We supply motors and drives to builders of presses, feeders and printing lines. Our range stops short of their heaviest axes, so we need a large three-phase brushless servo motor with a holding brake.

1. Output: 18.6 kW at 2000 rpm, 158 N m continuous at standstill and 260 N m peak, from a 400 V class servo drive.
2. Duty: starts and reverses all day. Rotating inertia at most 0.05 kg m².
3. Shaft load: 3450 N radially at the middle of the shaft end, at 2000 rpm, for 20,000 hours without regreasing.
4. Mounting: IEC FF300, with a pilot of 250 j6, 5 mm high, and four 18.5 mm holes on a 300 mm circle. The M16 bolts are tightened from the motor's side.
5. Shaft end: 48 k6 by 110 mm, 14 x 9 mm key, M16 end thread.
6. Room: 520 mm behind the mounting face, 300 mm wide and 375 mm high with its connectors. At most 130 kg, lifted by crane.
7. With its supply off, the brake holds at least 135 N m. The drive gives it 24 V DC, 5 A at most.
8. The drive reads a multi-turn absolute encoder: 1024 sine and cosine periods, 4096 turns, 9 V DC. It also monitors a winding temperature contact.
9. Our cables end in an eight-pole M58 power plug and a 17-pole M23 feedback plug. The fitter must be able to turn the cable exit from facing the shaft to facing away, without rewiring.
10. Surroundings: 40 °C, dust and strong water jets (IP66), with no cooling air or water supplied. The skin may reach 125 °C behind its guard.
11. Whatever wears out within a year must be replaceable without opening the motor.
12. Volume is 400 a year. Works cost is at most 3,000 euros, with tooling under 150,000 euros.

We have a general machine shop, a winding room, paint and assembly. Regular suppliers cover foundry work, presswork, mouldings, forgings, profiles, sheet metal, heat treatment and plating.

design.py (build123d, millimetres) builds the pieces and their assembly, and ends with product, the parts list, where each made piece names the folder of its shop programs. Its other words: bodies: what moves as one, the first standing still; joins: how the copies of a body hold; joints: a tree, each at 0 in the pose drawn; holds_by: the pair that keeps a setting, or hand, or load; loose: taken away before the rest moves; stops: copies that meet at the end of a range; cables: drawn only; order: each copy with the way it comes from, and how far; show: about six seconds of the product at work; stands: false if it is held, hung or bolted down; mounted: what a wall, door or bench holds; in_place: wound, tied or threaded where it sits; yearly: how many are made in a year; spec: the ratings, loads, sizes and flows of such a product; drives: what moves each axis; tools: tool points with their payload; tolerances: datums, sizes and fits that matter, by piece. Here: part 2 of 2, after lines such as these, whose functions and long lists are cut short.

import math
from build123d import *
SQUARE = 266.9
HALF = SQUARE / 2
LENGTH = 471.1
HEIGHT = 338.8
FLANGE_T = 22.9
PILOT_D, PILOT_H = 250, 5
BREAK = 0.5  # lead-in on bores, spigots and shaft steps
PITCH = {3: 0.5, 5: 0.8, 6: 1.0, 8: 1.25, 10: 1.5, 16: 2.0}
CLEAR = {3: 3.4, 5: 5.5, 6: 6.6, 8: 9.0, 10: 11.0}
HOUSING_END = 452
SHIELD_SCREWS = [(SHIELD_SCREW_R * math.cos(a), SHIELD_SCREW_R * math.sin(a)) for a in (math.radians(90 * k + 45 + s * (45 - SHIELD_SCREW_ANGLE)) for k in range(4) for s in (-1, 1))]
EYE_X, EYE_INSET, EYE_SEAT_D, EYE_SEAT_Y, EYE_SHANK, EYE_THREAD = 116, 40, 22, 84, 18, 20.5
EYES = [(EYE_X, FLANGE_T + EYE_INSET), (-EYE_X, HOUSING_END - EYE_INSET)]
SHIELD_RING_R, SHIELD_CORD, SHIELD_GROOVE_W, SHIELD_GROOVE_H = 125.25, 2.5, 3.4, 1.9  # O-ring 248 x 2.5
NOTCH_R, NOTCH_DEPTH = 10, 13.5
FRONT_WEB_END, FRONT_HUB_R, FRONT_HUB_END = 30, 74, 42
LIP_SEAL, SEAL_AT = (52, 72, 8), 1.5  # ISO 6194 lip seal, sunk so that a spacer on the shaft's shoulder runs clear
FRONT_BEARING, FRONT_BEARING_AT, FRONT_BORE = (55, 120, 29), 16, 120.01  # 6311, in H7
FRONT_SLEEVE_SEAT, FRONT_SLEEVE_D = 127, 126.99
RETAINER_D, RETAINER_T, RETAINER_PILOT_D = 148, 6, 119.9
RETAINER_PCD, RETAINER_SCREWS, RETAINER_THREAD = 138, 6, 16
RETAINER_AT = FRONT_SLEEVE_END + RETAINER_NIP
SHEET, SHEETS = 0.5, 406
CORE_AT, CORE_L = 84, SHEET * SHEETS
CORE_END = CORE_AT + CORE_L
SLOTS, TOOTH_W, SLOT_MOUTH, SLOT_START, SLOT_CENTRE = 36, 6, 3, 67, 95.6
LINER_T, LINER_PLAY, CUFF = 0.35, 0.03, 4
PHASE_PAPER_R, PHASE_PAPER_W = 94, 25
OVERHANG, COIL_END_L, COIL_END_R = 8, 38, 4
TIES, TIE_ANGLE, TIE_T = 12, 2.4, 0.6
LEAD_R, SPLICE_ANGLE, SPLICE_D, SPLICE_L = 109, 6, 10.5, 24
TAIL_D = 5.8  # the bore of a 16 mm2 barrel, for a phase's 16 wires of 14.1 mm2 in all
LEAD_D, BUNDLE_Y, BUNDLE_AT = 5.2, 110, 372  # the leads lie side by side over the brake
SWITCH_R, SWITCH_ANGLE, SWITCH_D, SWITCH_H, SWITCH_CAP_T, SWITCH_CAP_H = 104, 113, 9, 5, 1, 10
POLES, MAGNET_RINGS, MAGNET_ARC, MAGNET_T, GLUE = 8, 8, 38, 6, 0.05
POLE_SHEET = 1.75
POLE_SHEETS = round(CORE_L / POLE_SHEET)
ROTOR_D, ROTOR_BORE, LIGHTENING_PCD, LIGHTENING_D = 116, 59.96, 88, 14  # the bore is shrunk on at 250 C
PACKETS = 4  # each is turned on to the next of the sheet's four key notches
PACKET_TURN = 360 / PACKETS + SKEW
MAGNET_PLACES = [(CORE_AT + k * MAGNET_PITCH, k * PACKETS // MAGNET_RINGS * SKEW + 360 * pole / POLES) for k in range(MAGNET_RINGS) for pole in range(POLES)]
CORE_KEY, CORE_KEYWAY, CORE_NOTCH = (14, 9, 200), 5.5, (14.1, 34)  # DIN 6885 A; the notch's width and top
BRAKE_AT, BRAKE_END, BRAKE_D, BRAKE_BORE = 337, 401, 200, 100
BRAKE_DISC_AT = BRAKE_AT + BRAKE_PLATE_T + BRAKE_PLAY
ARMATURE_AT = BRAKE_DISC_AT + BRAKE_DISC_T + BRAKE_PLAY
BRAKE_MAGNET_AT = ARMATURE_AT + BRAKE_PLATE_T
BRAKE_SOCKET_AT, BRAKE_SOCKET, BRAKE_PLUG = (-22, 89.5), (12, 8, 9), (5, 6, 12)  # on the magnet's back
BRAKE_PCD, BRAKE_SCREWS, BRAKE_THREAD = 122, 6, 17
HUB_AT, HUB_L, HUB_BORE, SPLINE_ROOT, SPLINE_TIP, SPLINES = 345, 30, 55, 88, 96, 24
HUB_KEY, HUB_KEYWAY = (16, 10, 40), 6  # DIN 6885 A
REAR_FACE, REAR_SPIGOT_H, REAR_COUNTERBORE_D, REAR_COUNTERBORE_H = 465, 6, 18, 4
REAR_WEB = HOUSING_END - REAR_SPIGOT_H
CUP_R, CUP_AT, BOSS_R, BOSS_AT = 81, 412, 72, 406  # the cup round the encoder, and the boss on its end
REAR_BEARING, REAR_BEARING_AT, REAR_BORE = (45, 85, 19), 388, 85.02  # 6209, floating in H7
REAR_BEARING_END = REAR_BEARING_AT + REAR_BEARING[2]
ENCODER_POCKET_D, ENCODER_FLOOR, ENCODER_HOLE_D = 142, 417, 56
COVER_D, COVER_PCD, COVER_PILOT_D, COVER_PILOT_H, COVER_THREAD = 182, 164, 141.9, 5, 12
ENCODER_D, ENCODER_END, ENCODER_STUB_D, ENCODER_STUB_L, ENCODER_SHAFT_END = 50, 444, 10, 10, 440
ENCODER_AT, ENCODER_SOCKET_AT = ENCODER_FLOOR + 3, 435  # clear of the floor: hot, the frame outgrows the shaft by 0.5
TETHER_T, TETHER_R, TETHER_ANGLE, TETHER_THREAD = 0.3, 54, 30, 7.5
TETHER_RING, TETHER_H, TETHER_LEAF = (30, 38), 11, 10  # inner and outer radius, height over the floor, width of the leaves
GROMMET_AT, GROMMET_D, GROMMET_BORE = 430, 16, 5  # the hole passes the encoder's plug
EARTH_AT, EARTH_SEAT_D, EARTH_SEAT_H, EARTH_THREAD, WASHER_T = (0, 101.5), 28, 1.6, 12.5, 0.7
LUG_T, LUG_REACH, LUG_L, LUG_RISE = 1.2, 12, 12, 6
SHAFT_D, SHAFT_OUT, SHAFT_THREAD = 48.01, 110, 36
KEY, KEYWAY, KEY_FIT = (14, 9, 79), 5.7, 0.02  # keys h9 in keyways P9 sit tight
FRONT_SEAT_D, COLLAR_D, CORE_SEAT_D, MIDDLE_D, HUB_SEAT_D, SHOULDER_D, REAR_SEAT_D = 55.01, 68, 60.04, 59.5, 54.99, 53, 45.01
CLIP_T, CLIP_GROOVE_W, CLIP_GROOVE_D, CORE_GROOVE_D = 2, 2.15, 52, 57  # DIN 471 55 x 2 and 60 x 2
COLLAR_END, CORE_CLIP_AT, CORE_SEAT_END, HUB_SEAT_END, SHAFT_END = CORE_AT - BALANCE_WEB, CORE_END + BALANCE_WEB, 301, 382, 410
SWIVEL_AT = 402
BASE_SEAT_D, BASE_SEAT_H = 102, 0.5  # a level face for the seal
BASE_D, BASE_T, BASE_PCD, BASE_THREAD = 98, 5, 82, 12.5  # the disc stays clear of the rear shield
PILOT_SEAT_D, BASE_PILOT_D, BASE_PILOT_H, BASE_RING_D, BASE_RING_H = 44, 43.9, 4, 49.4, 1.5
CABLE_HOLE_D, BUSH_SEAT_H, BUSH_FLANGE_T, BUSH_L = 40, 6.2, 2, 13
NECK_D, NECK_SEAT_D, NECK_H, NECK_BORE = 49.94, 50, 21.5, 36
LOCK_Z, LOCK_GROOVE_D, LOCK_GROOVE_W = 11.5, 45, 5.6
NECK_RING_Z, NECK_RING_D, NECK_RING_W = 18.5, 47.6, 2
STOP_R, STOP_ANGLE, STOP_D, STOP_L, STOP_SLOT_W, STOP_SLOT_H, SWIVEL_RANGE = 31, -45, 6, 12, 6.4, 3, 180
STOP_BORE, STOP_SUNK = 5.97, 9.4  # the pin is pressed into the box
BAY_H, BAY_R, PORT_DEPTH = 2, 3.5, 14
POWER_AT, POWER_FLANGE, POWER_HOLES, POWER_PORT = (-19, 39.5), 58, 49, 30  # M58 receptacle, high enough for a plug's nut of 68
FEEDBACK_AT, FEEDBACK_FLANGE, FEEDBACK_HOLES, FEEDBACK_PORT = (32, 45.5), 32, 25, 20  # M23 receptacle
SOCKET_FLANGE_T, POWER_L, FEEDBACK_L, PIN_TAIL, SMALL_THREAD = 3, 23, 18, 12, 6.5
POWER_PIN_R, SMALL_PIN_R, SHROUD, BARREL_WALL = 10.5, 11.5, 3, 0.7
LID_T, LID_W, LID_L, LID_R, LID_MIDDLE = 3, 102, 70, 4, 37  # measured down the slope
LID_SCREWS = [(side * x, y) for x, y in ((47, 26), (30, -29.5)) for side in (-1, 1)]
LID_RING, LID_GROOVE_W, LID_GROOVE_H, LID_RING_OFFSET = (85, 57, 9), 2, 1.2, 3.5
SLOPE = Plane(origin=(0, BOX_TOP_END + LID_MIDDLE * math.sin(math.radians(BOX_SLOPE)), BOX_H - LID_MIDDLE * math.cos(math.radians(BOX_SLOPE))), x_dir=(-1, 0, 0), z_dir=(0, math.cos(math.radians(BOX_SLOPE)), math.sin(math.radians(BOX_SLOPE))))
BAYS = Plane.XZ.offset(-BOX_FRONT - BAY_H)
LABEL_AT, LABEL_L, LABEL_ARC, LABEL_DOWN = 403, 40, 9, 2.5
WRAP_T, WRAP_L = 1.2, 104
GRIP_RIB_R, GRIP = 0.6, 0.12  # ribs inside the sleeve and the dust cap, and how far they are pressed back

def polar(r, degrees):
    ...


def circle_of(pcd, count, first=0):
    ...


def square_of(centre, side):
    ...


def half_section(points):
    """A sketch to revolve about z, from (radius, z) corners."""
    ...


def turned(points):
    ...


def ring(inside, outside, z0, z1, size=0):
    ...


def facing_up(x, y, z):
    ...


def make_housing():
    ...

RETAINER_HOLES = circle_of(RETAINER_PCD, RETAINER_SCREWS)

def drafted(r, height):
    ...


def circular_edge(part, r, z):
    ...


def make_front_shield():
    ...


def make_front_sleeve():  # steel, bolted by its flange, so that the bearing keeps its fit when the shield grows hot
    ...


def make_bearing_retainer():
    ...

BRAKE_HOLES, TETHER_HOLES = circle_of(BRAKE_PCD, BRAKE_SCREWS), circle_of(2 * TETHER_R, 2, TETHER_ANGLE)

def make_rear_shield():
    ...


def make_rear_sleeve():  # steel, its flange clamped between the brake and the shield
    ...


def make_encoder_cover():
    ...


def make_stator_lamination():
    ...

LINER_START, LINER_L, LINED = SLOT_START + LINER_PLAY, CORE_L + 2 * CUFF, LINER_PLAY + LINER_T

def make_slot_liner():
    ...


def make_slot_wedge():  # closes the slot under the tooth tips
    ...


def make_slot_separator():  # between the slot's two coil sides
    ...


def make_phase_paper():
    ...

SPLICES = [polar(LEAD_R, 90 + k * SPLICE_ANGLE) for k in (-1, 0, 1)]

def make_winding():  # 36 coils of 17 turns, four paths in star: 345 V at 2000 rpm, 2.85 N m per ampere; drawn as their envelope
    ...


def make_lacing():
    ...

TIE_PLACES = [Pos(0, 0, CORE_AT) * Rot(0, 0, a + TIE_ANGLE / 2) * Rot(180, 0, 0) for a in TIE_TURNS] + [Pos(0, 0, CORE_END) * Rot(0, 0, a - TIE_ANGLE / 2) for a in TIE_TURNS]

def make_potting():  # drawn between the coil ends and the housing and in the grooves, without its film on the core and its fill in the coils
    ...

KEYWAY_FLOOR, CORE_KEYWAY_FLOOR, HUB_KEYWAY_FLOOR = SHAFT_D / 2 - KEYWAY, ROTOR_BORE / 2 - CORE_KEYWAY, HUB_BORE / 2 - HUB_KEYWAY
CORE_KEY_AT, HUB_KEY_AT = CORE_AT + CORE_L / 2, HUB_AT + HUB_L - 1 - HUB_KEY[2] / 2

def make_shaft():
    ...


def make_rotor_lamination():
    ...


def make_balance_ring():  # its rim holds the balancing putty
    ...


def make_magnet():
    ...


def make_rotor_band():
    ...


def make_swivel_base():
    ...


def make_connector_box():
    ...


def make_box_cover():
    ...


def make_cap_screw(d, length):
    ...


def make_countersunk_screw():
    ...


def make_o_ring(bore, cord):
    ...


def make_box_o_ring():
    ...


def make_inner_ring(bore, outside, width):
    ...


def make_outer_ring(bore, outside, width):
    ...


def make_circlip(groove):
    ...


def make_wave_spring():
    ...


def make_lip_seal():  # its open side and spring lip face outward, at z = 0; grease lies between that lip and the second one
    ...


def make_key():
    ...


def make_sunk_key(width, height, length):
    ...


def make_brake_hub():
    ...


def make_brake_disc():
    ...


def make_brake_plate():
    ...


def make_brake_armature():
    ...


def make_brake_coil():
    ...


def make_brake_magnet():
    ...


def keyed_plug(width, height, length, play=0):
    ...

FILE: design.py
def make_encoder_tether():
    """Two crossed pairs of upright leaves give sideways, and the ring between them along the shaft; none gives in torsion."""
    (inside, outside), under = TETHER_RING, ENCODER_AT - ENCODER_FLOOR - TETHER_T
    with BuildPart() as tether:
        with BuildSketch():  # the feet
            SlotCenterToCenter(2 * TETHER_R, TETHER_LEAF)
            Rectangle(2 * outside, 2 * TETHER_LEAF, mode=Mode.SUBTRACT)
            with Locations(*circle_of(2 * TETHER_R, 2)):
                Circle(CLEAR[3] / 2, mode=Mode.SUBTRACT)
        with BuildSketch(Plane.XY.offset(under)):  # the plate that carries the encoder
            Circle(ENCODER_D / 2)
            Rectangle(TETHER_LEAF, 2 * inside)
            Circle(10, mode=Mode.SUBTRACT)
        with BuildSketch(Plane.XY.offset(TETHER_H)):
            Circle(outside)
            Rectangle(2 * outside + 2 * TETHER_T, TETHER_LEAF)
            Circle(inside, mode=Mode.SUBTRACT)
            with Locations((0, inside), (0, -inside)):
                Rectangle(TETHER_LEAF, 2 * TETHER_T)
        extrude(amount=TETHER_T)
        with PolarLocations(outside, 2):
            Box(TETHER_T, TETHER_LEAF, TETHER_H, align=(Align.MIN, Align.CENTER, Align.MIN))
        with Locations((0, 0, under)), PolarLocations(inside, 2, start_angle=90):
            Box(TETHER_T, TETHER_LEAF, TETHER_H - under, align=(Align.MAX, Align.CENTER, Align.MIN))
    return tether.part


ENCODER_PLUG = (12, 6, 12)


def make_encoder_body():
    outside, floor = ENCODER_D / 2, ENCODER_END - 8
    with BuildPart() as body:
        revolve(half_section([(7.03, ENCODER_AT), (outside, ENCODER_AT, 1), (outside, ENCODER_END), (outside - 3, ENCODER_END), (outside - 3, floor), (7.03, floor)]), Axis.Z)
        with Locations(facing_up(0, outside, ENCODER_SOCKET_AT)):  # its keyed socket
            with Locations((0, 0, 2)):
                Box(16, 9, 8)
            add(keyed_plug(*ENCODER_PLUG), mode=Mode.SUBTRACT)
    return body.part


def make_encoder_shaft():  # with its code disc
    stub, end = ENCODER_STUB_D / 2 - 0.005, ENCODER_SHAFT_END
    return turned([(2.65, SHAFT_END - ENCODER_STUB_L), (stub, SHAFT_END - ENCODER_STUB_L, BREAK), (stub, SHAFT_END), (7, SHAFT_END), (7, end - 2), (19, end - 2), (19, end - 1), (7, end - 1), (7, end), (2.65, end)])


def make_encoder_board():
    with BuildPart() as board:
        revolve(half_section(ring(10, ENCODER_D, 0, 1.6)), Axis.Z)
        with Locations((0, 15, -2)):  # optical pick-up
            Box(8, 7, 4)
        with Locations((-14, 0, 2.2), (0, -15, 2.2)):  # interpolator and memory
            Box(9, 9, 1.2)
        with Locations((14, 3, 4.1)):  # multi-turn gear train with its Hall sensors
            Box(12, 20, 5)
    return board.part


def make_grommet():  # slit, so that it goes round the cable once the plug is through; pushed in from the encoder's pocket
    r, wall = GROMMET_D / 2, drafted(CUP_R, GROMMET_AT - CUP_AT + GROMMET_D / 2 + 2) - ENCODER_POCKET_D / 2
    sag = (r + 2) ** 2 / ENCODER_POCKET_D  # of the pocket's wall under its flange
    with BuildPart() as grommet:
        revolve(half_section([(GROMMET_BORE / 2, -sag - 2), (r + 2, -sag - 2, BREAK), (r + 2, -sag), (r, -sag), (r, wall), (r + 0.8, wall), (r - BREAK, wall + 2), (GROMMET_BORE / 2, wall + 2)]), Axis.Z, 358)
    return grommet.part


def make_lead_bush():
    bore, outside, flange = NECK_BORE / 2, CABLE_HOLE_D / 2 - 0.1, PILOT_SEAT_D / 2 - 0.1
    end = BUSH_FLANGE_T - BUSH_L
    return turned([(bore, end, 1), (outside, end, BREAK), (outside, 0), (flange, 0), (flange, BUSH_FLANGE_T), (bore, BUSH_FLANGE_T, BREAK)])


def make_splice():
    return turned([(TAIL_D / 2, 0), (SPLICE_D / 2, 0, BREAK), (SPLICE_D / 2, SPLICE_L, BREAK), (0, SPLICE_L), (0, SPLICE_L / 2), (TAIL_D / 2, SPLICE_L / 2)])


def make_switch_cap():
    inside, outside = SWITCH_D / 2, SWITCH_D / 2 + SWITCH_CAP_T
    return turned([(0, 0), (outside, 0, BREAK), (outside, SWITCH_CAP_H), (inside, SWITCH_CAP_H), (inside, SWITCH_CAP_T), (0, SWITCH_CAP_T)])


def make_lead_tie():
    with BuildPart() as tie:
        with BuildSketch():
            SlotOverall(4 * LEAD_D + 2.6, LEAD_D + 2.2)
            SlotOverall(4 * LEAD_D + 0.6, LEAD_D + 0.2, mode=Mode.SUBTRACT)
        extrude(amount=4)
    return tie.part


def make_earth_lug():
    with BuildPart() as lug:
        with BuildSketch():
            Circle(6)
            Rectangle(LUG_REACH, 7, align=(Align.MIN, Align.CENTER))
            Circle(3.2, mode=Mode.SUBTRACT)
        extrude(amount=LUG_T)
        with Locations((LUG_REACH, 0)):
            Box(LUG_T, 7, LUG_RISE, align=(Align.MAX, Align.CENTER, Align.MIN))
        with BuildSketch(Plane.YZ.offset(LUG_REACH - LUG_T)), Locations((0, LUG_RISE)):
            Circle(3.6)
        extrude(amount=LUG_L + LUG_T)
    return lug.part


def make_toothed_washer():
    with BuildPart() as washer:
        with BuildSketch():
            Circle(5.5)
            Circle(3.2, mode=Mode.SUBTRACT)
            with PolarLocations(5.5, 12):
                Rectangle(2, 0.8, mode=Mode.SUBTRACT)
        extrude(amount=WASHER_T)
    return washer.part


def receptacle_shell(flange, holes, port, barrel):
    with BuildPart() as shell:
        with BuildSketch():
            RectangleRounded(flange, flange, BAY_R)
            Circle(port / 2, mode=Mode.SUBTRACT)
            with Locations(*square_of((0, 0), holes)):
                Circle(CLEAR[3] / 2, mode=Mode.SUBTRACT)
        extrude(amount=SOCKET_FLANGE_T)
        revolve(half_section(barrel), Axis.Z)
        revolve(half_section(ring(port + 3.5, port + 7.5, 0, LID_GROOVE_H)), Axis.Z, mode=Mode.SUBTRACT)
    return shell.part


def make_power_shell():
    t = SOCKET_FLANGE_T
    return receptacle_shell(POWER_FLANGE, POWER_HOLES, POWER_PORT, [(25.5, t), (27.5, t), (27.5, 7), (29, 7, BREAK), (29, 15, BREAK), (27.5, 15), (27.5, 17), (28.5, 17), (28.5, POWER_L, 1), (25.5, POWER_L, BREAK)])


def make_feedback_shell():
    t = SOCKET_FLANGE_T
    return receptacle_shell(FEEDBACK_FLANGE, FEEDBACK_HOLES, FEEDBACK_PORT, [(10, t), (11.5, t), (11.5, FEEDBACK_L, BREAK), (10, FEEDBACK_L)])


POWER_PINS, SMALL_PINS = circle_of(2 * POWER_PIN_R, 4, 45), circle_of(2 * SMALL_PIN_R, 4)


def make_power_insert():
    t = SOCKET_FLANGE_T
    with BuildPart() as insert:
        revolve(half_section([(0, -PIN_TAIL - SHROUD), (POWER_PORT / 2 - 0.05, -PIN_TAIL - SHROUD, BREAK), (POWER_PORT / 2 - 0.05, t), (25.5, t), (25.5, t + 5), (0, t + 5)]), Axis.Z)
        with Locations((0, 23.5, t + 9)):  # its key
            Box(4, 3, 8)
        for pins, d in ((POWER_PINS, 5.5), (SMALL_PINS, 2)):
            with Locations(*pins):
                add(make_contact(d), mode=Mode.SUBTRACT)
                add(turned(ring(0, d + 2 * BARREL_WALL + 0.1, -PIN_TAIL - SHROUD, 0)), mode=Mode.SUBTRACT)  # its chamber, open to the rear
    return insert.part


def make_contact(d):  # crimped on its lead, then pushed into the insert from behind; the lance that latches it is left out
    return turned([(0, -PIN_TAIL), (d / 2 + BARREL_WALL, -PIN_TAIL), (d / 2 + BARREL_WALL, 0), (d / 2, 0), (d / 2, POWER_L - 5, d / 4), (0, POWER_L - 5)])


def make_feedback_insert():  # its crimp contacts also latch in from behind; drawn in one with it
    t = SOCKET_FLANGE_T
    with BuildPart() as insert:
        revolve(half_section([(0, -PIN_TAIL), (FEEDBACK_PORT / 2 - 0.05, -PIN_TAIL, BREAK), (FEEDBACK_PORT / 2 - 0.05, t), (10, t), (10, t + 4), (0, t + 4)]), Axis.Z)
        with Locations((0, 0, t + 8)), Locations((0, 0), *circle_of(7, 5), *circle_of(14, 11)):
            Cylinder(0.5, 8)
    return insert.part


def grip_ribs(r, z0, z1):
    """Three ribs along a bore, which press on what it is pushed over."""
    with BuildPart() as ribs:
        with BuildSketch(Plane.XY.offset(z0)), Locations(*circle_of(2 * (r - GRIP + GRIP_RIB_R), 3, 30)):
            Circle(GRIP_RIB_R)
        extrude(amount=z1 - z0)
    return ribs.part


def make_dust_cap():
    with BuildPart() as cap:
        revolve(half_section([(0, 0), (11.5, 0), (11.5, -11), (15, -11), (15, -9), (14, -9), (14, 2.5), (0, 2.5)]), Axis.Z)
        fillet(circular_edge(cap, 14, 2.5), 5)
        with BuildSketch(Plane.XY.offset(-11)):  # pull tab
            Rectangle(13, 24, align=(Align.CENTER, Align.MAX))
            with Locations((0, -25)):
                Circle(10)
            Circle(11.5, mode=Mode.SUBTRACT)
        extrude(amount=1.5)
        add(grip_ribs(11.5, -9, 0))
    return cap.part


def wrap_outline(grow):
    """Round the shaft, and stretched over the key."""
    r, top = SHAFT_D / 2 + grow, KEYWAY_FLOOR + KEY[1] + grow
    corner = (KEY[0] / 2 + grow / 2, top)
    touch = polar(r, math.degrees(math.atan2(top, corner[0]) - math.acos(r / math.hypot(*corner))))
    with BuildSketch() as outline:
        with BuildLine():
            Polyline(touch, corner, (-corner[0], top), (-touch[0], touch[1]))
            ThreePointArc((-touch[0], touch[1]), (0, -r), touch)
        make_face()
    return outline.sketch


def make_shaft_sleeve():
    with BuildPart() as sleeve:
        extrude(Plane.XY.offset(-WRAP_T) * wrap_outline(WRAP_T), amount=WRAP_L + WRAP_T, dir=(0, 0, 1))
        chamfer(sleeve.faces().sort_by(Axis.Z)[0].edges(), 1)
        extrude(wrap_outline(0.03), amount=WRAP_L, dir=(0, 0, 1), mode=Mode.SUBTRACT)
        add(grip_ribs(SHAFT_D / 2, 0, WRAP_L / 2))
    return sleeve.part


def make_lifting_eye():
    with BuildPart() as eye:
        revolve(half_section([(0, -EYE_SHANK), (5, -EYE_SHANK, 0.6), (5, 0), (10, 0), (10, 3), (5, 7), (0, 7)]), Axis.Z)
        with Locations((0, 0, 21)):
            Torus(16.5, 4, rotation=(90, 0, 0))
    return eye.part


def make_label():
    with BuildPart() as label:
        revolve(half_section(ring(SQUARE, SQUARE + 0.4, 0, LABEL_L)), Axis.Z, LABEL_ARC)
    return label.part


# ---------------------------------------------------------------- places

MOTOR = Location(Plane(origin=(0, 0, HALF), x_dir=(-1, 0, 0), z_dir=(0, 1, 0)))
SWIVEL = Location((0, SWIVEL_AT, SQUARE - BASE_SEAT_H))
SOCKET_ASIDE = MOTOR * Rot(0, 0, TETHER_ANGLE - 90)  # its socket lies over a foot of the tether
ENCODER_PLUG_AT = SOCKET_ASIDE * Location(facing_up(0, ENCODER_D / 2, ENCODER_SOCKET_AT))
BRAKE_PLUG_AT = MOTOR * Pos(*BRAKE_SOCKET_AT, BRAKE_END + BRAKE_SOCKET[2] / 2) * Rot(0, -90, 0)
POWER, FEEDBACK = (SWIVEL * Location(BAYS) * Pos(*at) for at in (POWER_AT, FEEDBACK_AT))
EARTH = MOTOR * Pos(*EARTH_AT, REAR_WEB + EARTH_SEAT_H) * Rot(180, 0, 0)
COIL_FACE = CORE_END + COIL_END_L
SWITCH = MOTOR * Pos(*polar(SWITCH_R, SWITCH_ANGLE), COIL_FACE)


def on_axis(z, x=0, y=0, turn=0):
    return MOTOR * Pos(x, y, z) * Rot(0, 0, turn)


def reversed_at(z, x=0, y=0, turn=0):
    return on_axis(z, x, y, turn) * Rot(180, 0, 0)


def upright(x, y, z):
    return MOTOR * Location(facing_up(x, y, z))


if __name__ == "__main__":
    stator_sheet, rotor_sheet, liner, wedge, lacing, magnet = make_stator_lamination(), make_rotor_lamination(), make_slot_liner(), make_slot_wedge(), make_lacing(), make_magnet()
    balance_ring, circlip, eye, splice = make_balance_ring(), make_circlip(CLIP_GROOVE_D), make_lifting_eye(), make_splice()
    shield_screw, brake_screw, retainer_screw, lock_screw, small_screw = (make_cap_screw(*size) for size in ((10, 30), (8, 30), (5, 25), (5, 25), (3, 8)))
    separator, phase_paper, tether_screw = make_slot_separator(), make_phase_paper(), make_cap_screw(3, 6)
    flat_screw, shield_ring, power_pin, small_pin = make_countersunk_screw(), make_o_ring(248, SHIELD_CORD), make_contact(5.5), make_contact(2)
    assembly = Compound(children=[
        MOTOR * make_housing(),  # Housing-1
        MOTOR * make_front_shield(),  # Front shield-1
        MOTOR * make_rear_shield(),  # Rear shield-1
        *[reversed_at(NOTCH_DEPTH, *at) * shield_screw for at in SHIELD_SCREWS],  # Shield screw
        *[on_axis(REAR_FACE - REAR_COUNTERBORE_H, *at) * shield_screw for at in SHIELD_SCREWS],  # Shield screw
        *[on_axis(z) * shield_ring for z in (FLANGE_T - SHIELD_GROOVE_H / 2, HOUSING_END + SHIELD_GROOVE_H / 2)],  # Shield O-ring
        MOTOR * make_front_sleeve(),  # Front bearing sleeve-1
        MOTOR * make_rear_sleeve(),  # Rear bearing sleeve-1
        on_axis(RETAINER_AT) * make_bearing_retainer(),  # Bearing retainer-1
        *[on_axis(RETAINER_AT + RETAINER_T, *at) * retainer_screw for at in RETAINER_HOLES],  # Retainer screw
        on_axis(FRONT_BEARING_AT) * make_outer_ring(*FRONT_BEARING),  # Front bearing outer-1
        on_axis(FRONT_BEARING_AT) * make_inner_ring(*FRONT_BEARING),  # Front bearing inner-1
        on_axis(REAR_BEARING_AT) * make_outer_ring(*REAR_BEARING),  # Rear bearing outer-1
        on_axis(REAR_BEARING_AT) * make_inner_ring(*REAR_BEARING),  # Rear bearing inner-1
        on_axis(REAR_BEARING_END) * make_wave_spring(),  # Wave spring-1
        on_axis(SEAL_AT) * make_lip_seal(),  # Shaft seal-1
        *[on_axis(CORE_AT + k * SHEET) * stator_sheet for k in range(SHEETS)],  # Stator lamination
        *[on_axis(CORE_AT - CUFF, turn=360 * k / SLOTS) * liner for k in range(SLOTS)],  # Slot liner
        *[on_axis(CORE_AT - CUFF, turn=360 * k / SLOTS) * wedge for k in range(SLOTS)],  # Slot wedge
        *[on_axis(CORE_AT - CUFF, turn=360 * k / SLOTS) * separator for k in range(SLOTS)],  # Slot separator
        *[on_axis(z) * phase_paper for z in (CORE_AT - COIL_END_L, COIL_FACE - PHASE_PAPER_W)],  # Phase paper
        on_axis(CORE_AT) * make_winding(),  # Winding-1
        *[MOTOR * place * lacing for place in TIE_PLACES],  # Lacing
        MOTOR * make_potting(),  # Potting-1
        *[on_axis(COIL_FACE, *at) * splice for at in SPLICES],  # Phase splice
        SWITCH * Pos(0, 0, SWITCH_CAP_T) * turned(ring(0, SWITCH_D, 0, SWITCH_H, BREAK)),  # Thermal switch-1
        SWITCH * make_switch_cap(),  # Switch cap-1
        on_axis(BUNDLE_AT - 2, -LEAD_D / 2, BUNDLE_Y) * make_lead_tie(),  # Lead tie-1
        MOTOR * make_shaft(),  # Shaft-1
        upright(0, CORE_KEYWAY_FLOOR, CORE_KEY_AT) * make_sunk_key(*CORE_KEY),  # Core key-1
        on_axis(CORE_CLIP_AT) * make_circlip(CORE_GROOVE_D),  # Core circlip-1
        upright(0, KEYWAY_FLOOR, -SHAFT_OUT) * make_key(),  # Key-1
        *[on_axis(CORE_AT + k * POLE_SHEET, turn=k * PACKETS // POLE_SHEETS * PACKET_TURN) * rotor_sheet for k in range(POLE_SHEETS)],  # Rotor lamination
        *[place * balance_ring for place in (reversed_at(CORE_AT), on_axis(CORE_END))],  # Balance ring
        *[on_axis(z, turn=angle - MAGNET_ARC / 2) * magnet for z, angle in MAGNET_PLACES],  # Magnet
        on_axis(CORE_AT) * make_rotor_band(),  # Rotor band-1
        *[on_axis(z) * circlip for z in (FRONT_BEARING_AT - CLIP_T, HUB_AT + HUB_L)],  # Circlip
        upright(0, HUB_KEYWAY_FLOOR, HUB_KEY_AT) * make_sunk_key(*HUB_KEY),  # Hub key-1
        on_axis(HUB_AT) * make_brake_hub(),  # Brake hub-1
        on_axis(BRAKE_DISC_AT) * make_brake_disc(),  # Brake disc-1
        on_axis(BRAKE_AT) * make_brake_plate(),  # Brake plate-1
        on_axis(ARMATURE_AT) * make_brake_armature(),  # Brake armature-1
        on_axis(BRAKE_MAGNET_AT) * make_brake_magnet(),  # Brake magnet-1
        on_axis(BRAKE_MAGNET_AT) * make_brake_coil(),  # Brake coil-1
        BRAKE_PLUG_AT * keyed_plug(*BRAKE_PLUG, 0.1),  # Brake plug-1
        *[on_axis(ENCODER_FLOOR, *at) * brake_screw for at in BRAKE_HOLES],  # Brake screw
        EARTH * make_earth_lug(),  # Earth lug-1
        EARTH * Pos(0, 0, LUG_T) * make_toothed_washer(),  # Toothed washer-1
        EARTH * Pos(0, 0, LUG_T + WASHER_T) * make_cap_screw(6, 12),  # Earth screw-1
        SOCKET_ASIDE * make_encoder_body(),  # Encoder body-1
        MOTOR * make_encoder_shaft(),  # Encoder shaft-1
        on_axis(ENCODER_END) * make_encoder_board(),  # Encoder board-1
        on_axis(ENCODER_FLOOR, turn=TETHER_ANGLE) * make_encoder_tether(),  # Encoder tether-1
        on_axis(ENCODER_SHAFT_END) * make_cap_screw(5, 50),  # Encoder screw-1
        *[on_axis(ENCODER_FLOOR + TETHER_T, *at) * tether_screw for at in TETHER_HOLES],  # Tether screw
        ENCODER_PLUG_AT * keyed_plug(*ENCODER_PLUG, 0.1),  # Encoder plug-1
        upright(0, ENCODER_POCKET_D / 2, GROMMET_AT) * make_grommet(),  # Grommet-1
        on_axis(REAR_FACE) * make_encoder_cover(),  # Encoder cover-1
        on_axis(REAR_FACE - SHIELD_GROOVE_H / 2) * make_o_ring(ENCODER_POCKET_D, SHIELD_CORD),  # Cover O-ring-1
        *[on_axis(LENGTH, *at) * flat_screw for at in circle_of(COVER_PCD, 4, 45)],  # Cover screw
        SWIVEL * make_swivel_base(),  # Swivel base-1
        SWIVEL * Pos(0, 0, -BASE_RING_H / 2) * make_o_ring(PILOT_SEAT_D, 2),  # Base O-ring-1
        SWIVEL * Pos(0, 0, -BUSH_SEAT_H) * make_lead_bush(),  # Lead bush-1
        SWIVEL * Pos(0, 0, NECK_RING_Z) * make_o_ring(47.5, 1.5),  # Neck O-ring-1
        *[SWIVEL * Pos(*at, BASE_T) * flat_screw for at in circle_of(BASE_PCD, 4, 45)],  # Base screw
        SWIVEL * Pos(*polar(STOP_R, STOP_ANGLE), BASE_T + STOP_SUNK - STOP_L) * turned(ring(0, STOP_D, 0, STOP_L, 0.6)),  # Stop pin-1
        SWIVEL * make_connector_box(),  # Connector box-1
        *[SWIVEL * Pos(side * (LOCK_GROOVE_D / 2 + 25), 0, LOCK_Z) * Rot(0, side * 90, 0) * lock_screw for side in (1, -1)],  # Locking screw
        SWIVEL * Location(SLOPE) * make_box_cover(),  # Box cover-1
        SWIVEL * Location(SLOPE) * Pos(0, 0, -LID_GROOVE_H / 2) * make_box_o_ring(),  # Box O-ring-1
        *[SWIVEL * Location(SLOPE) * Pos(*at, LID_T) * small_screw for at in LID_SCREWS],  # Box screw
        POWER * make_power_shell(),  # Power receptacle-1
        POWER * make_power_insert(),  # Power insert-1
        *[POWER * Pos(*at) * power_pin for at in POWER_PINS],  # Power contact
        *[POWER * Pos(*at) * small_pin for at in SMALL_PINS],  # Brake contact
        POWER * Pos(0, 0, LID_GROOVE_H / 2) * make_o_ring(POWER_PORT + 4, 1.5),  # Power O-ring-1
        *[POWER * Pos(*at, SOCKET_FLANGE_T) * small_screw for at in square_of((0, 0), POWER_HOLES)],  # Receptacle screw
        FEEDBACK * make_feedback_shell(),  # Feedback receptacle-1
        FEEDBACK * make_feedback_insert(),  # Feedback insert-1
        FEEDBACK * Pos(0, 0, LID_GROOVE_H / 2) * make_o_ring(FEEDBACK_PORT + 4, 1.5),  # Feedback O-ring-1
        *[FEEDBACK * Pos(*at, SOCKET_FLANGE_T) * small_screw for at in square_of((0, 0), FEEDBACK_HOLES)],  # Receptacle screw
        FEEDBACK * Pos(0, 0, FEEDBACK_L) * make_dust_cap(),  # Dust cap-1
        *[upright(x, EYE_SEAT_Y, z) * Rot(0, 0, turn) * eye for (x, z), turn in zip(EYES, (-20, 85))],  # Lifting eye
        on_axis(LABEL_AT, turn=180 + LABEL_DOWN - LABEL_ARC / 2) * make_label(),  # Label-1
        on_axis(-SHAFT_OUT) * make_shaft_sleeve(),  # Shaft sleeve-1
    ])


# ---------------------------------------------------------------- product


def copies(name, last, first=1):
    return [f"{name}-{k}" for k in range(first, last + 1)]


def made(folder, material, finish, **more):
    return {"folder": folder, "material": material, "finish": finish, **more}


def bought(name, finish, material, grams, **more):
    return {"bought": name, "finish": finish, "material": material, "grams": grams, **more}


def standard(name, finish="blackened steel"):
    return {"bought": name, "finish": finish}


def o_ring(size):
    return {"bought": f"ORING {size}", "finish": "black rubber", "material": "rubber FKM"}  # for a skin of 125 C


def at(place, x=0, y=0, z=0):
    return list((place * Pos(x, y, z)).position)

def held(d, z, least, most, **more):
    """A diameter that is drawn as d, with its limits."""
    return {"at": [*polar(d / 2, -45), z], "size": [round(least - d, 3), round(most - d, 3)], **more}


FRONT, REAR, UP, DOWN, LEFT, RIGHT = [0, -1, 0], [0, 1, 0], [0, 0, 1], [0, 0, -1], [-1, 0, 0], [1, 0, 0]
OFF_SLOPE = list(SLOPE.z_dir)
FILM = "PPSU"
BRAKE = "spring-applied holding brake 153 N m, 24 V DC 96 W, 200 x 64"
ENCODER = "multi-turn absolute encoder, 1024 sin/cos periods, 4096 turns, 9 V DC 0.7 W, to 125 C"
THERMAL_SWITCH = "thermal switch 155 C, normally closed, 250 V 2.5 A, with cap and double-sleeved leads for reinforced insulation, tested at 4 kV"
POWER_SOCKET = "power receptacle M58, 8 pins, 630 V 150 A"
FEEDBACK_SOCKET = "feedback receptacle M23, 17 pins"
STATOR_SHEETS, ROTOR_SHEETS, MAGNETS = copies("Stator lamination", SHEETS), copies("Rotor lamination", POLE_SHEETS), copies("Magnet", POLES * MAGNET_RINGS)
LINERS, WEDGES, SEPARATORS, LACINGS = copies("Slot liner", SLOTS), copies("Slot wedge", SLOTS), copies("Slot separator", SLOTS), copies("Lacing", 2 * TIES)
POWER_PARTS, CONTACTS = ["Power receptacle-1", "Power insert-1"], [*copies("Power contact", 4), *copies("Brake contact", 4)]
FEEDBACK_PARTS = ["Feedback receptacle-1", "Feedback insert-1"]
BRAKE_PARTS = ["Brake magnet-1", "Brake coil-1", "Brake armature-1", "Brake plate-1", "Brake disc-1"]
ENCODER_PARTS = ["Encoder body-1", "Encoder shaft-1", "Encoder board-1", "Encoder tether-1"]


def outward(degrees):
    x, y = polar(1, degrees)
    return [-x, 0, y]


def put(what, way, travel):
    return {"put": what if isinstance(what, list) else [what], "from": way, "travel": travel}


def cable(d, finish, *points):
    return {"d": d, "finish": finish, "through": [list(p) for p in points]}


def from_pin(socket, pin):
    return "box", at(socket, *pin, -PIN_TAIL), REAR


def through_neck(x, y):
    """Down the swivel's neck, where the bundle twists as the box turns."""
    return ("box", at(SWIVEL, x, y, 6), DOWN), ("frame", at(SWIVEL, x, y, -6), DOWN)


def over_brake(x, rise=0):
    return "frame", at(MOTOR, x, BUNDLE_Y + rise, BUNDLE_AT), FRONT


def round_axis(r, degrees, z, way):
    """On a circle about the shaft, heading toward greater angles (way 1) or smaller ones (-1)."""
    return "frame", at(MOTOR, *polar(r, degrees), z), outward(degrees + 90 * way)


def service_loop(r, start, far, z0, z1):
    """Out round the rear shield's cup, about, and back: it lets the rear end come off by 140."""
    way = 1 if far > start else -1
    about = "frame", at(MOTOR, *polar(r, far + way * math.degrees(abs(z1 - z0) / 2 / r)), (z0 + z1) / 2), REAR if z1 > z0 else FRONT
    return round_axis(r, start, z0, way), round_axis(r, far, z0, way), about, round_axis(r, far, z1, -way), round_axis(r, start, z1, -way)


def phase_lead(pin, x, y, k):
    """To the k-th splice."""
    bend = "frame", at(MOTOR, (1 - k) * LEAD_D, BUNDLE_Y, SWIVEL_AT + y - 18), FRONT
    return cable(LEAD_D, "black plastic", from_pin(POWER, pin), *through_neck(x, y), bend, over_brake((1 - k) * LEAD_D), ("frame", at(MOTOR, *SPLICES[k], COIL_FACE + SPLICE_L), FRONT))


def earth_lead(pin, x, y):
    lug = "frame", at(EARTH, LUG_REACH + LUG_L, 0, LUG_RISE), RIGHT
    return cable(LEAD_D, "#7fb22a plastic", from_pin(POWER, pin), *through_neck(x, y), *service_loop(106, 65, 25, SWIVEL_AT + y, REAR_WEB + EARTH_SEAT_H - LUG_RISE), lug)


def brake_lead(pin, finish, x, y, side):
    loop = service_loop(96 + side, 130, 160, 422, BRAKE_END + BRAKE_SOCKET[2] / 2)
    return cable(1.8, finish, from_pin(POWER, pin), ("box", at(SWIVEL, x, y, 26), DOWN), *through_neck(x, y), ("frame", at(SWIVEL, x, y, -14), DOWN), *loop, ("frame", at(BRAKE_PLUG_AT, 0, side, BRAKE_PLUG[2]), LEFT))


def switch_lead(x, y, side):
    cap = [("frame", at(SWITCH, 0, side, z), FRONT) for z in (SWITCH_CAP_H + 4, SWITCH_CAP_T + SWITCH_H)]
    return cable(1.8, "white plastic", from_pin(FEEDBACK, (-2 * side, -5)), ("box", at(SWIVEL, x, y, 22), DOWN), *through_neck(x, y), over_brake(-10.5, side), *cap)


def encoder_cable(x, y):
    """Through the grommet, and three quarters round the encoder: long enough to be threaded with the rear end drawn off."""
    grommet = [("frame", at(MOTOR, 0, height, GROMMET_AT), DOWN) for height in (CUP_R + 4, ENCODER_POCKET_D / 2 - 2)]
    loop = [round_axis(r, degrees, ENCODER_SOCKET_AT, 1) for r, degrees in ((50, 115), (54, 180), (58, 240), (58, 300), (58, 367))]
    return cable(GROMMET_BORE, "#e07818 plastic", from_pin(FEEDBACK, (0, 2)), *through_neck(x, y), *grommet, *loop, ("frame", at(ENCODER_PLUG_AT, z=ENCODER_PLUG[2]), outward(TETHER_ANGLE + 180)))


product = {
    "name": "Brushless servo motor with brake, 300 mm flange",
    "yearly": 400,
    "pieces": {
        "Housing": made("housing", "aluminium 6063-T6", "black paint"),
        "Front shield": made("front_shield", "aluminium A356", "aluminium"),
        "Rear shield": made("rear_shield", "aluminium A356", "black paint"),
        "Front bearing sleeve": made("front_sleeve", "structural steel S355", "steel"),
        "Rear bearing sleeve": made("rear_sleeve", "structural steel S355", "steel"),
        "Bearing retainer": made("bearing_retainer", "structural steel S355", "zinc steel"),
        "Encoder cover": made("encoder_cover", "aluminium 6061-T6", "black paint"),
        "Stator lamination": made("stator_lamination", "electrical steel M400-50A", "steel"),
        "Rotor lamination": made("rotor_lamination", "steel DC01", "steel"),
        "Slot liner": made("slot_liner", FILM, "white plastic", flexible=True),
        "Slot wedge": made("slot_wedge", FILM, "white plastic", flexible=True),
        "Slot separator": made("slot_separator", FILM, "white plastic", flexible=True),
        "Phase paper": made("phase_paper", FILM, "white plastic", flexible=True),
        "Shaft": made("shaft", "steel C45", "steel"),
        "Balance ring": made("balance_ring", "aluminium 6061-T6", "aluminium"),
        "Swivel base": made("swivel_base", "stainless steel 303", "black paint"),
        "Connector box": made("connector_box", "aluminium 6061-T6", "black paint"),
        "Box cover": made("box_cover", "stainless steel 304", "black paint"),
        "Winding": bought("enamelled copper wire 4 x 1.06 mm class H, wound in place as a three-phase winding 400 V 60 A", "copper", "copper", 13700),  # with 1 kg of resin
        "Potting": bought("heat-conducting two-part epoxy, class H, 1.2 W/m K, poured under vacuum and cured at 150 C", "#2b2b2b plastic", "epoxy", 900),
        "Lacing": bought("glass lacing tape 4 mm", "#d9c08a plastic", "glass", 1, flexible=True),
        "Lead tie": bought("glass lacing tape 4 mm, knotted round the leads", "#d9c08a plastic", "glass", 0.3, flexible=True),
        "Phase splice": bought("sleeved reducing crimp splice, 16 to 10 mm2", "#d9c08a plastic", "copper", 8),
        "Thermal switch": bought(THERMAL_SWITCH, "steel", "brass C260", 2),
        "Switch cap": bought(THERMAL_SWITCH, "#b5502a plastic", "PPS-GF40", 0.6),
        "Magnet": bought("NdFeB arc magnet N38UH, R64 x R58 x 25.3, 38 degrees, unmagnetised", "chrome", "neodymium", 46),
        "Rotor band": bought("aramid roving, wound in place in epoxy", "#c9a227 plastic", "aramid", 60, flexible=True),
        "Front bearing outer": bought("ball bearing 6311-2RS C3, 55 x 120 x 29, seals and grease for 150 C", "steel", "bearing steel 100Cr6", 700),
        "Front bearing inner": bought("ball bearing 6311-2RS C3, 55 x 120 x 29, seals and grease for 150 C", "steel", "bearing steel 100Cr6", 670),
        "Rear bearing outer": bought("ball bearing 6209-2RS C3, 45 x 85 x 19, seals and grease for 150 C", "steel", "bearing steel 100Cr6", 210),
        "Rear bearing inner": bought("ball bearing 6209-2RS C3, 45 x 85 x 19, seals and grease for 150 C", "steel", "bearing steel 100Cr6", 200),
        "Wave spring": bought("wave spring for bore 85, free height 7.5, 250 N at 4", "steel", "spring steel", 7, flexible=True),
        "Circlip": bought("circlip DIN 471 55 x 2", "blackened steel", "spring steel", 11, flexible=True),
        "Core circlip": bought("circlip DIN 471 60 x 2", "blackened steel", "spring steel", 13, flexible=True),
        "Shaft seal": bought("double lip seal 52 x 72 x 8 NBR, greased", "black rubber", "rubber NBR", 20),
        "Key": bought("parallel key DIN 6885 14 x 9 x 79", "steel", "steel C45", 76),
        "Hub key": bought("parallel key DIN 6885 16 x 10 x 40", "steel", "steel C45", 46),
        "Core key": bought("parallel key DIN 6885 14 x 9 x 200", "steel", "steel C45", 195),
        "Brake magnet": bought(BRAKE, "zinc steel", "mild steel S235", 4400, threads=[{"male": False, "d": 8, "pitch": PITCH[8], "from": [*p, BRAKE_END - BRAKE_MAGNET_AT], "to": [*p, BRAKE_END - BRAKE_MAGNET_AT - BRAKE_THREAD]} for p in BRAKE_HOLES]),
        "Brake coil": bought(BRAKE, "copper", "copper", 1100),
        "Brake armature": bought(BRAKE, "blackened steel", "mild steel S235", 1750),
        "Brake plate": bought(BRAKE, "zinc steel", "mild steel S235", 1900),
        "Brake disc": bought(BRAKE, "#5a4632 plastic", "phenolic laminate", 450),
        "Brake hub": bought(BRAKE, "steel", "steel C45", 950),
        "Encoder body": bought(ENCODER, "aluminium", "aluminium 6061-T6", 115),
        "Encoder shaft": bought(ENCODER, "steel", "stainless steel 303", 45),
        "Encoder board": bought(ENCODER, "#14783c plastic", "FR4", 12),
        "Encoder tether": bought(ENCODER, "steel", "stainless spring steel 301", 8),
        "Encoder plug": bought("keyed crimp plug, 8 poles", "white plastic", "PA6-GF30", 1),  # reached with the encoder cover off
        "Brake plug": bought("keyed crimp plug, 2 poles, 9 A", "white plastic", "PA6-GF30", 0.6),  # reached with the rear end drawn off
        "Grommet": bought("slit push-in grommet 16 x 5", "black rubber", "silicone", 4),
        "Lead bush": bought("flanged insulating bush 36 x 40 x 13", "white plastic", "PA6-GF30 V0", 5),
        "Earth lug": bought("cranked ring lug M6, 10 mm2", "zinc steel", "copper", 5),
        "Toothed washer": bought("toothed lock washer DIN 6798 A 6.4", "zinc steel", "spring steel", 0.4),
        "Power receptacle": bought(POWER_SOCKET, "#8c8473 paint", "zinc", 130),
        "Power insert": bought(POWER_SOCKET, "#55585c plastic", "PBT-GF30 V0", 25),
        "Power contact": bought(POWER_SOCKET, "chrome", "brass C260", 6),
        "Brake contact": bought(POWER_SOCKET, "chrome", "brass C260", 1),  # two of the four are spare
        "Feedback receptacle": bought(FEEDBACK_SOCKET, "#3a3f48 paint", "zinc", 28),
        "Feedback insert": bought(FEEDBACK_SOCKET, "#55585c plastic", "PBT-GF30 V0", 8),
        "Dust cap": bought("dust cap M23 with pull tab", "#e8283c plastic", "TPE", 3),
        "Shaft sleeve": bought("shipping sleeve for a keyed shaft 48 x 110", "white plastic", "LDPE", 20, flexible=True),
        "Lifting eye": bought("eyebolt JIS B 1168 M10, 150 kg", "#6a6a70 paint", "steel C45", 70, threads=[{"male": True, "d": 10, "pitch": PITCH[10], "from": [0, 0, 0], "to": [0, 0, -EYE_SHANK]}]),
        "Label": bought("self-adhesive polyester label 40 x 21", "#efe6b4 plastic", "PET", 0.2, flexible=True),
        # Screws are class 10.9 with a locking patch (the earth screw has its toothed washer); the dark ones are in black zinc flake
        "Shield screw": standard("ISO4762 M10x30"),
        "Brake screw": standard("ISO4762 M8x30"),
        "Retainer screw": standard("ISO4762 M5x25"),
        "Earth screw": standard("ISO4762 M6x12", "zinc steel"),
        "Encoder screw": standard("ISO4762 M5x50"),
        "Locking screw": standard("ISO4762 M5x25", "zinc steel"),
        "Tether screw": standard("ISO4762 M3x6"),
        "Box screw": standard("ISO4762 M3x8"),
        "Receptacle screw": standard("ISO4762 M3x8"),
        "Cover screw": standard("ISO10642 M5x16"),
        "Base screw": standard("ISO10642 M5x16"),
        "Stop pin": standard("ISO2338 6x12", "stainless steel"),
        "Shield O-ring": o_ring("248x2.5"),
        "Cover O-ring": o_ring("142x2.5"),
        "Base O-ring": o_ring("44x2"),
        "Neck O-ring": o_ring("47.5x1.5"),
        "Power O-ring": o_ring("34x1.5"),
        "Feedback O-ring": o_ring("24x1.5"),
        "Box O-ring": bought("O-ring 84 x 1.5 FKM", "black rubber", "rubber FKM", 0.9),
    },
    "bodies": {
        "frame": ["Housing-1"],
        "rotor": ["Shaft-1", "Key-1", *ROTOR_SHEETS, *copies("Balance ring", 2), *MAGNETS, "Rotor band-1", *copies("Circlip", 2), "Core circlip-1", "Core key-1", "Hub key-1", "Brake hub-1", "Brake disc-1", "Front bearing inner-1", "Rear bearing inner-1", "Encoder shaft-1", "Encoder screw-1"],
        "box": ["Connector box-1", "Stop pin-1", *copies("Locking screw", 2), "Box cover-1", "Box O-ring-1", *copies("Box screw", 4), *POWER_PARTS, *CONTACTS, *FEEDBACK_PARTS, "Power O-ring-1", "Feedback O-ring-1", *copies("Receptacle screw", 8)],
        "sleeve": ["Shaft sleeve-1"],
        "cap": ["Dust cap-1"],
    },
    "joins": [
        *[[sheet, "Housing-1", "press"] for sheet in STATOR_SHEETS],
        *[["Potting-1", piece, "glue"] for piece in ("Housing-1", "Winding-1", STATOR_SHEETS[0], STATOR_SHEETS[-1])],  # and to every sheet between
        *[[sheet, next_sheet, "glue"] for sheet, next_sheet in zip(STATOR_SHEETS, STATOR_SHEETS[1:])],  # by their bonding varnish
        *[[piece, "Shaft-1", "press"] for piece in (*ROTOR_SHEETS, *copies("Balance ring", 2), "Front bearing inner-1", "Rear bearing inner-1", "Key-1", "Core key-1", "Hub key-1")],
        *[[piece, "Winding-1", "glue"] for piece in (*LINERS, *WEDGES, *SEPARATORS, *copies("Phase paper", 2), "Switch cap-1")],  # by the impregnating resin
        *[[liner, STATOR_SHEETS[0], "glue"] for liner in LINERS],  # to every sheet
        *[[tie, "Winding-1", "tie"] for tie in LACINGS],
        *[[splice, "Winding-1", "crimp"] for splice in copies("Phase splice", 3)],
        *[[magnet, ROTOR_SHEETS[int((k // POLES + 0.5) * POLE_SHEETS / MAGNET_RINGS)], "glue"] for k, magnet in enumerate(MAGNETS)],  # to all sheets under it
        *[["Rotor band-1", ring_copy, "glue"] for ring_copy in copies("Balance ring", 2)],  # and to every magnet
        ["Shaft seal-1", "Front shield-1", "press"],  # its rubber rim is 0.3 over the bore, drawn as fitted
        ["Stop pin-1", "Connector box-1", "press"],
        ["Grommet-1", "Rear shield-1", "snap"],
        ["Encoder plug-1", "Encoder body-1", "press"],  # it latches in its socket
        ["Brake plug-1", "Brake magnet-1", "press"],  # likewise
        ["Label-1", "Housing-1", "glue"],
    ],
    "joints": [
        {"name": "shaft", "type": "hinge", "on": "frame", "moves": "rotor", "at": at(MOTOR, z=FRONT_BEARING_AT), "axis": FRONT},
        {"name": "connector swivel", "type": "hinge", "on": "frame", "moves": "box", "at": at(SWIVEL, z=LOCK_Z), "axis": UP, "range": [0, SWIVEL_RANGE], "holds_by": ["Locking screw-1", "Swivel base-1"]},  # both screws, at 6.8 N m; they are slackened to turn it
        {"name": "sleeve", "type": "slide", "on": "rotor", "moves": "sleeve", "at": at(MOTOR, z=-SHAFT_OUT), "axis": FRONT, "range": [0, 150], "loose": True},
        {"name": "cap", "type": "slide", "on": "box", "moves": "cap", "at": at(FEEDBACK, z=FEEDBACK_L), "axis": FRONT, "range": [0, 40], "loose": True},
    ],
    "stops": [{"joint": "connector swivel", "at": end, "between": ["Stop pin-1", "Swivel base-1"]} for end in (0, SWIVEL_RANGE)],
    "drives": [{"joint": "shaft", "by": ["Winding-1", "Magnet-1"], "rated": 158, "peak": 260, "speed": 12000, "brake": True}],
    "tools": [{"on": "Shaft-1", "at": at(MOTOR, z=-SHAFT_OUT / 2), "payload_kg": 350}],
    # All supplies come from the drive in its cabinet, through the two receptacles:
    #   400 V three-phase, 60 A at stall, 100 A peak: contacts U, V, W, 10 mm2 leads to the winding's splices
    #   protective earth: its contact, which is bonded to the receptacle's shell and so to the box, and a 10 mm2 lead to the lug on the rear shield
    #   24 V DC, 4 A, the drive's brake output: contacts + and -, 1 mm2 leads to the plug in the brake's socket
    #   9 V DC, 80 mA: M23 pins 11 and 12; sine, cosine and RS-485 on pins 1 to 6; one screened cable to the encoder's plug, its eight cores drawn as one
    #   the drive's thermal input, 24 V 10 mA: M23 pins 13 and 14, two leads to the normally closed switch on the coil end
    # Fuses, overload protection and the stop button belong to the drive, which cuts the phases and lets the brake fall.
    # Each lead is cut 50 longer than drawn, which lies in the box: for the half twist in the neck, and to latch its contact in through the open back
    "cables": [
        phase_lead(POWER_PINS[2], -9, 0, 0),
        phase_lead(POWER_PINS[3], -2, -4, 1),
        phase_lead(POWER_PINS[0], 3, 2, 2),
        earth_lead(POWER_PINS[1], -7, 8),
        brake_lead(SMALL_PINS[0], "red plastic", 12, 0.5, -1.2),
        brake_lead(SMALL_PINS[1], "blue plastic", 14.5, 0.5, 1.2),
        encoder_cable(7, 9),
        switch_lead(9, -8, 1),
        switch_lead(12, -5, -1),
    ],
    "order": [
        {"put": [STATOR_SHEETS[0]]},
        *[put(sheet, REAR, 5) for sheet in STATOR_SHEETS[1:]],  # on a mandrel; the stack is then pressed and baked into one core
        put(LINERS, REAR, LINER_L),
        put(SEPARATORS, REAR, LINER_L),  # each goes in between its two coil sides as they are wound
        {"put": ["Winding-1"], "in_place": "wound"},
        put(WEDGES, REAR, LINER_L + COIL_END_L),
        put("Phase paper-1", FRONT, 30),
        put("Phase paper-2", REAR, 40),
        {"put": LACINGS, "in_place": "tied"},
        put([*copies("Phase splice", 3), "Switch cap-1", "Thermal switch-1"], REAR, 20),
        {"put": ["Lead tie-1"], "in_place": "tied"},  # the stator is then tested, and its leads get their contacts
        put("Housing-1", REAR, 320),  # hot, down to its shoulder
        {"put": ["Potting-1"], "in_place": "poured"},  # upright at 150 C, on a mandrel that centres the core's bore on both spigots
        put("Lead bush-1", UP, 20),  # the box is wired while the housing's rear is open and every lead is in view
        put("Base O-ring-1", UP, 20),
        put("Swivel base-1", UP, 20),
        put(copies("Base screw", 4), UP, 35),
        put("Neck O-ring-1", UP, 20),
        {"group": "pinned box", "steps": [{"put": ["Connector box-1"]}, put("Stop pin-1", DOWN, 15)]},
        put("@pinned box", UP, 30),
        put("Locking screw-1", RIGHT, 35),
        put("Locking screw-2", LEFT, 35),
        put(["Power O-ring-1", "Feedback O-ring-1"], FRONT, 20),
        put(POWER_PARTS, FRONT, 30),
        put(FEEDBACK_PARTS, FRONT, 30),
        put(copies("Receptacle screw", 8), FRONT, 35),
        put(CONTACTS, REAR, 90),  # the stator's leads come up the neck; the ready-made brake, earth and encoder leads go down it
        {"group": "front end", "steps": [
            {"put": ["Front shield-1"]},
            put("Front bearing sleeve-1", REAR, 40),
            put(["Front bearing outer-1", "Front bearing inner-1"], REAR, 40),
            put("Bearing retainer-1", REAR, 20),
            put(copies("Retainer screw", RETAINER_SCREWS), REAR, 30),
            put("Shield O-ring-1", REAR, 40),
        ]},
        {"group": "rotor", "steps": [
            {"put": ["Shaft-1"]},
            put("Balance ring-1", REAR, 350),
            put("Core key-1", UP, 20),
            *[put(sheet, REAR, 350) for sheet in ROTOR_SHEETS],  # they go on hot, as four packets
            put("Balance ring-2", REAR, 150),  # faced to suit the stack's length
            put("Core circlip-1", REAR, 140),
            *[put(magnet, outward(angle), 15) for magnet, (_, angle) in zip(MAGNETS, MAGNET_PLACES)],  # unmagnetised, between the ribs
            {"put": ["Rotor band-1"], "in_place": "wound"},  # the rotor is then cured, balanced, and magnetised in an eight-pole fixture
            put("@front end", FRONT, 170),  # pressed on by its inner ring, with a sleeve through the seal's bore
            put("Circlip-1", FRONT, 140),
            put("Hub key-1", UP, 20),
            put("Brake hub-1", REAR, 80),
            put("Circlip-2", REAR, 50),
            put(["Rear bearing outer-1", "Rear bearing inner-1"], REAR, 40),
        ]},
        {"group": "rear end", "steps": [
            {"put": ["Rear shield-1"]},
            put("Earth lug-1", FRONT, 70),  # the lug and the brake's plug are fitted with the rear end held 140 off, on their service loops
            put("Toothed washer-1", FRONT, 70),
            put("Earth screw-1", FRONT, 70),
            put("Shield O-ring-2", FRONT, 80),
            put("Rear bearing sleeve-1", FRONT, 20),
            put("Wave spring-1", FRONT, 40),
            put(BRAKE_PARTS, FRONT, 30),
            put(copies("Brake screw", BRAKE_SCREWS), REAR, 90),
            put("Brake plug-1", RIGHT, 120),
        ]},
        put("@rotor", FRONT, 420),  # on a guide, against the magnets' pull
        put(copies("Shield screw", 8), FRONT, 50),
        put("@rear end", REAR, 140),  # on two guide studs; the brake is released through the receptacle, and the shaft is turned until the teeth drop in
        put(copies("Shield screw", 16, 9), REAR, 40),
        {"put": ["Grommet-1"], "path": [[0, 0, -18], [0, 50, 0]]},
        put(ENCODER_PARTS, REAR, 80),
        put("Encoder screw-1", REAR, 90),
        put(copies("Tether screw", 2), REAR, 70),  # the commutation offset is then measured and stored
        {"put": ["Encoder plug-1"], "path": [[10 * v for v in outward(TETHER_ANGLE)], [0, 50, 0]]},
        put("Cover O-ring-1", REAR, 20),
        put("Encoder cover-1", REAR, 20),
        put(copies("Cover screw", 4), REAR, 25),
        put("Box O-ring-1", OFF_SLOPE, 20),
        put("Box cover-1", OFF_SLOPE, 20),
        put(copies("Box screw", 4), OFF_SLOPE, 20),
        put(copies("Lifting eye", 2), UP, 70),
        put("Label-1", RIGHT, 20),
        put("Shaft seal-1", FRONT, 130),  # back first, over a fitting sleeve that covers the keyway
        put("Key-1", UP, 20),
        put("Shaft sleeve-1", FRONT, 120),
        put("Dust cap-1", FRONT, 30),
    ],
    "show": [
        {"move": {"sleeve": 150, "cap": 40}, "seconds": 1},
        {"move": {"connector swivel": SWIVEL_RANGE}, "seconds": 1},
        {"move": {"connector swivel": 0}, "seconds": 0.8},
        {"move": {"shaft": 720}, "seconds": 1.5},
        {"move": {"shaft": 270}, "seconds": 1},
        {"move": {"shaft": 1080}, "seconds": 1.2},
    ],
    "tolerances": {
        "Shaft": {"features": [
            held(SHAFT_D, -SHAFT_OUT / 2, 48.002, 48.018),  # k6
            held(FRONT_SEAT_D, FRONT_BEARING_AT + FRONT_BEARING[2] / 2, 55.002, 55.015),  # k5
            held(REAR_SEAT_D, REAR_BEARING_AT + REAR_BEARING[2] / 2, 45.002, 45.013),  # k5
        ]},
        "Front shield": {"features": [
            held(FRONT_SLEEVE_SEAT, FRONT_WEB_END, 127, 127.04),  # H7
            held(PILOT_D, -PILOT_H / 2, 249.966, 250.016, position=0.04),  # the upper limit of j6, with the closest band that the mill holds
        ]},
        "Front bearing sleeve": {"features": [
            held(FRONT_SLEEVE_D, FRONT_WEB_END, 126.975, 127, position=0.02),  # h6
            held(FRONT_BORE, FRONT_WEB_END, 120, 120.035),  # H7
        ]},
        "Rotor lamination": {"features": [held(ROTOR_BORE, POLE_SHEET / 2, 59.915, 60)]},
    },
    "stands": False,
    "mounted": ["Front shield-1"],
    "spec": {
        "grams": 116500,
        "size": [SQUARE, SHAFT_OUT + LENGTH, HEIGHT],
        "mates": [["Front shield-1", "PCD 300"], ["Shaft-1", "M16"]],
        "volts": 400,
        "watts": 18600,  # at the shaft
        "ip": 66,
        "loads": [{"joint": "shaft", "newton_metres": 260}, {"on": "Shaft-1", "newtons": 3450, "way": DOWN, "at": at(MOTOR, z=-SHAFT_OUT / 2)}],
    },
}
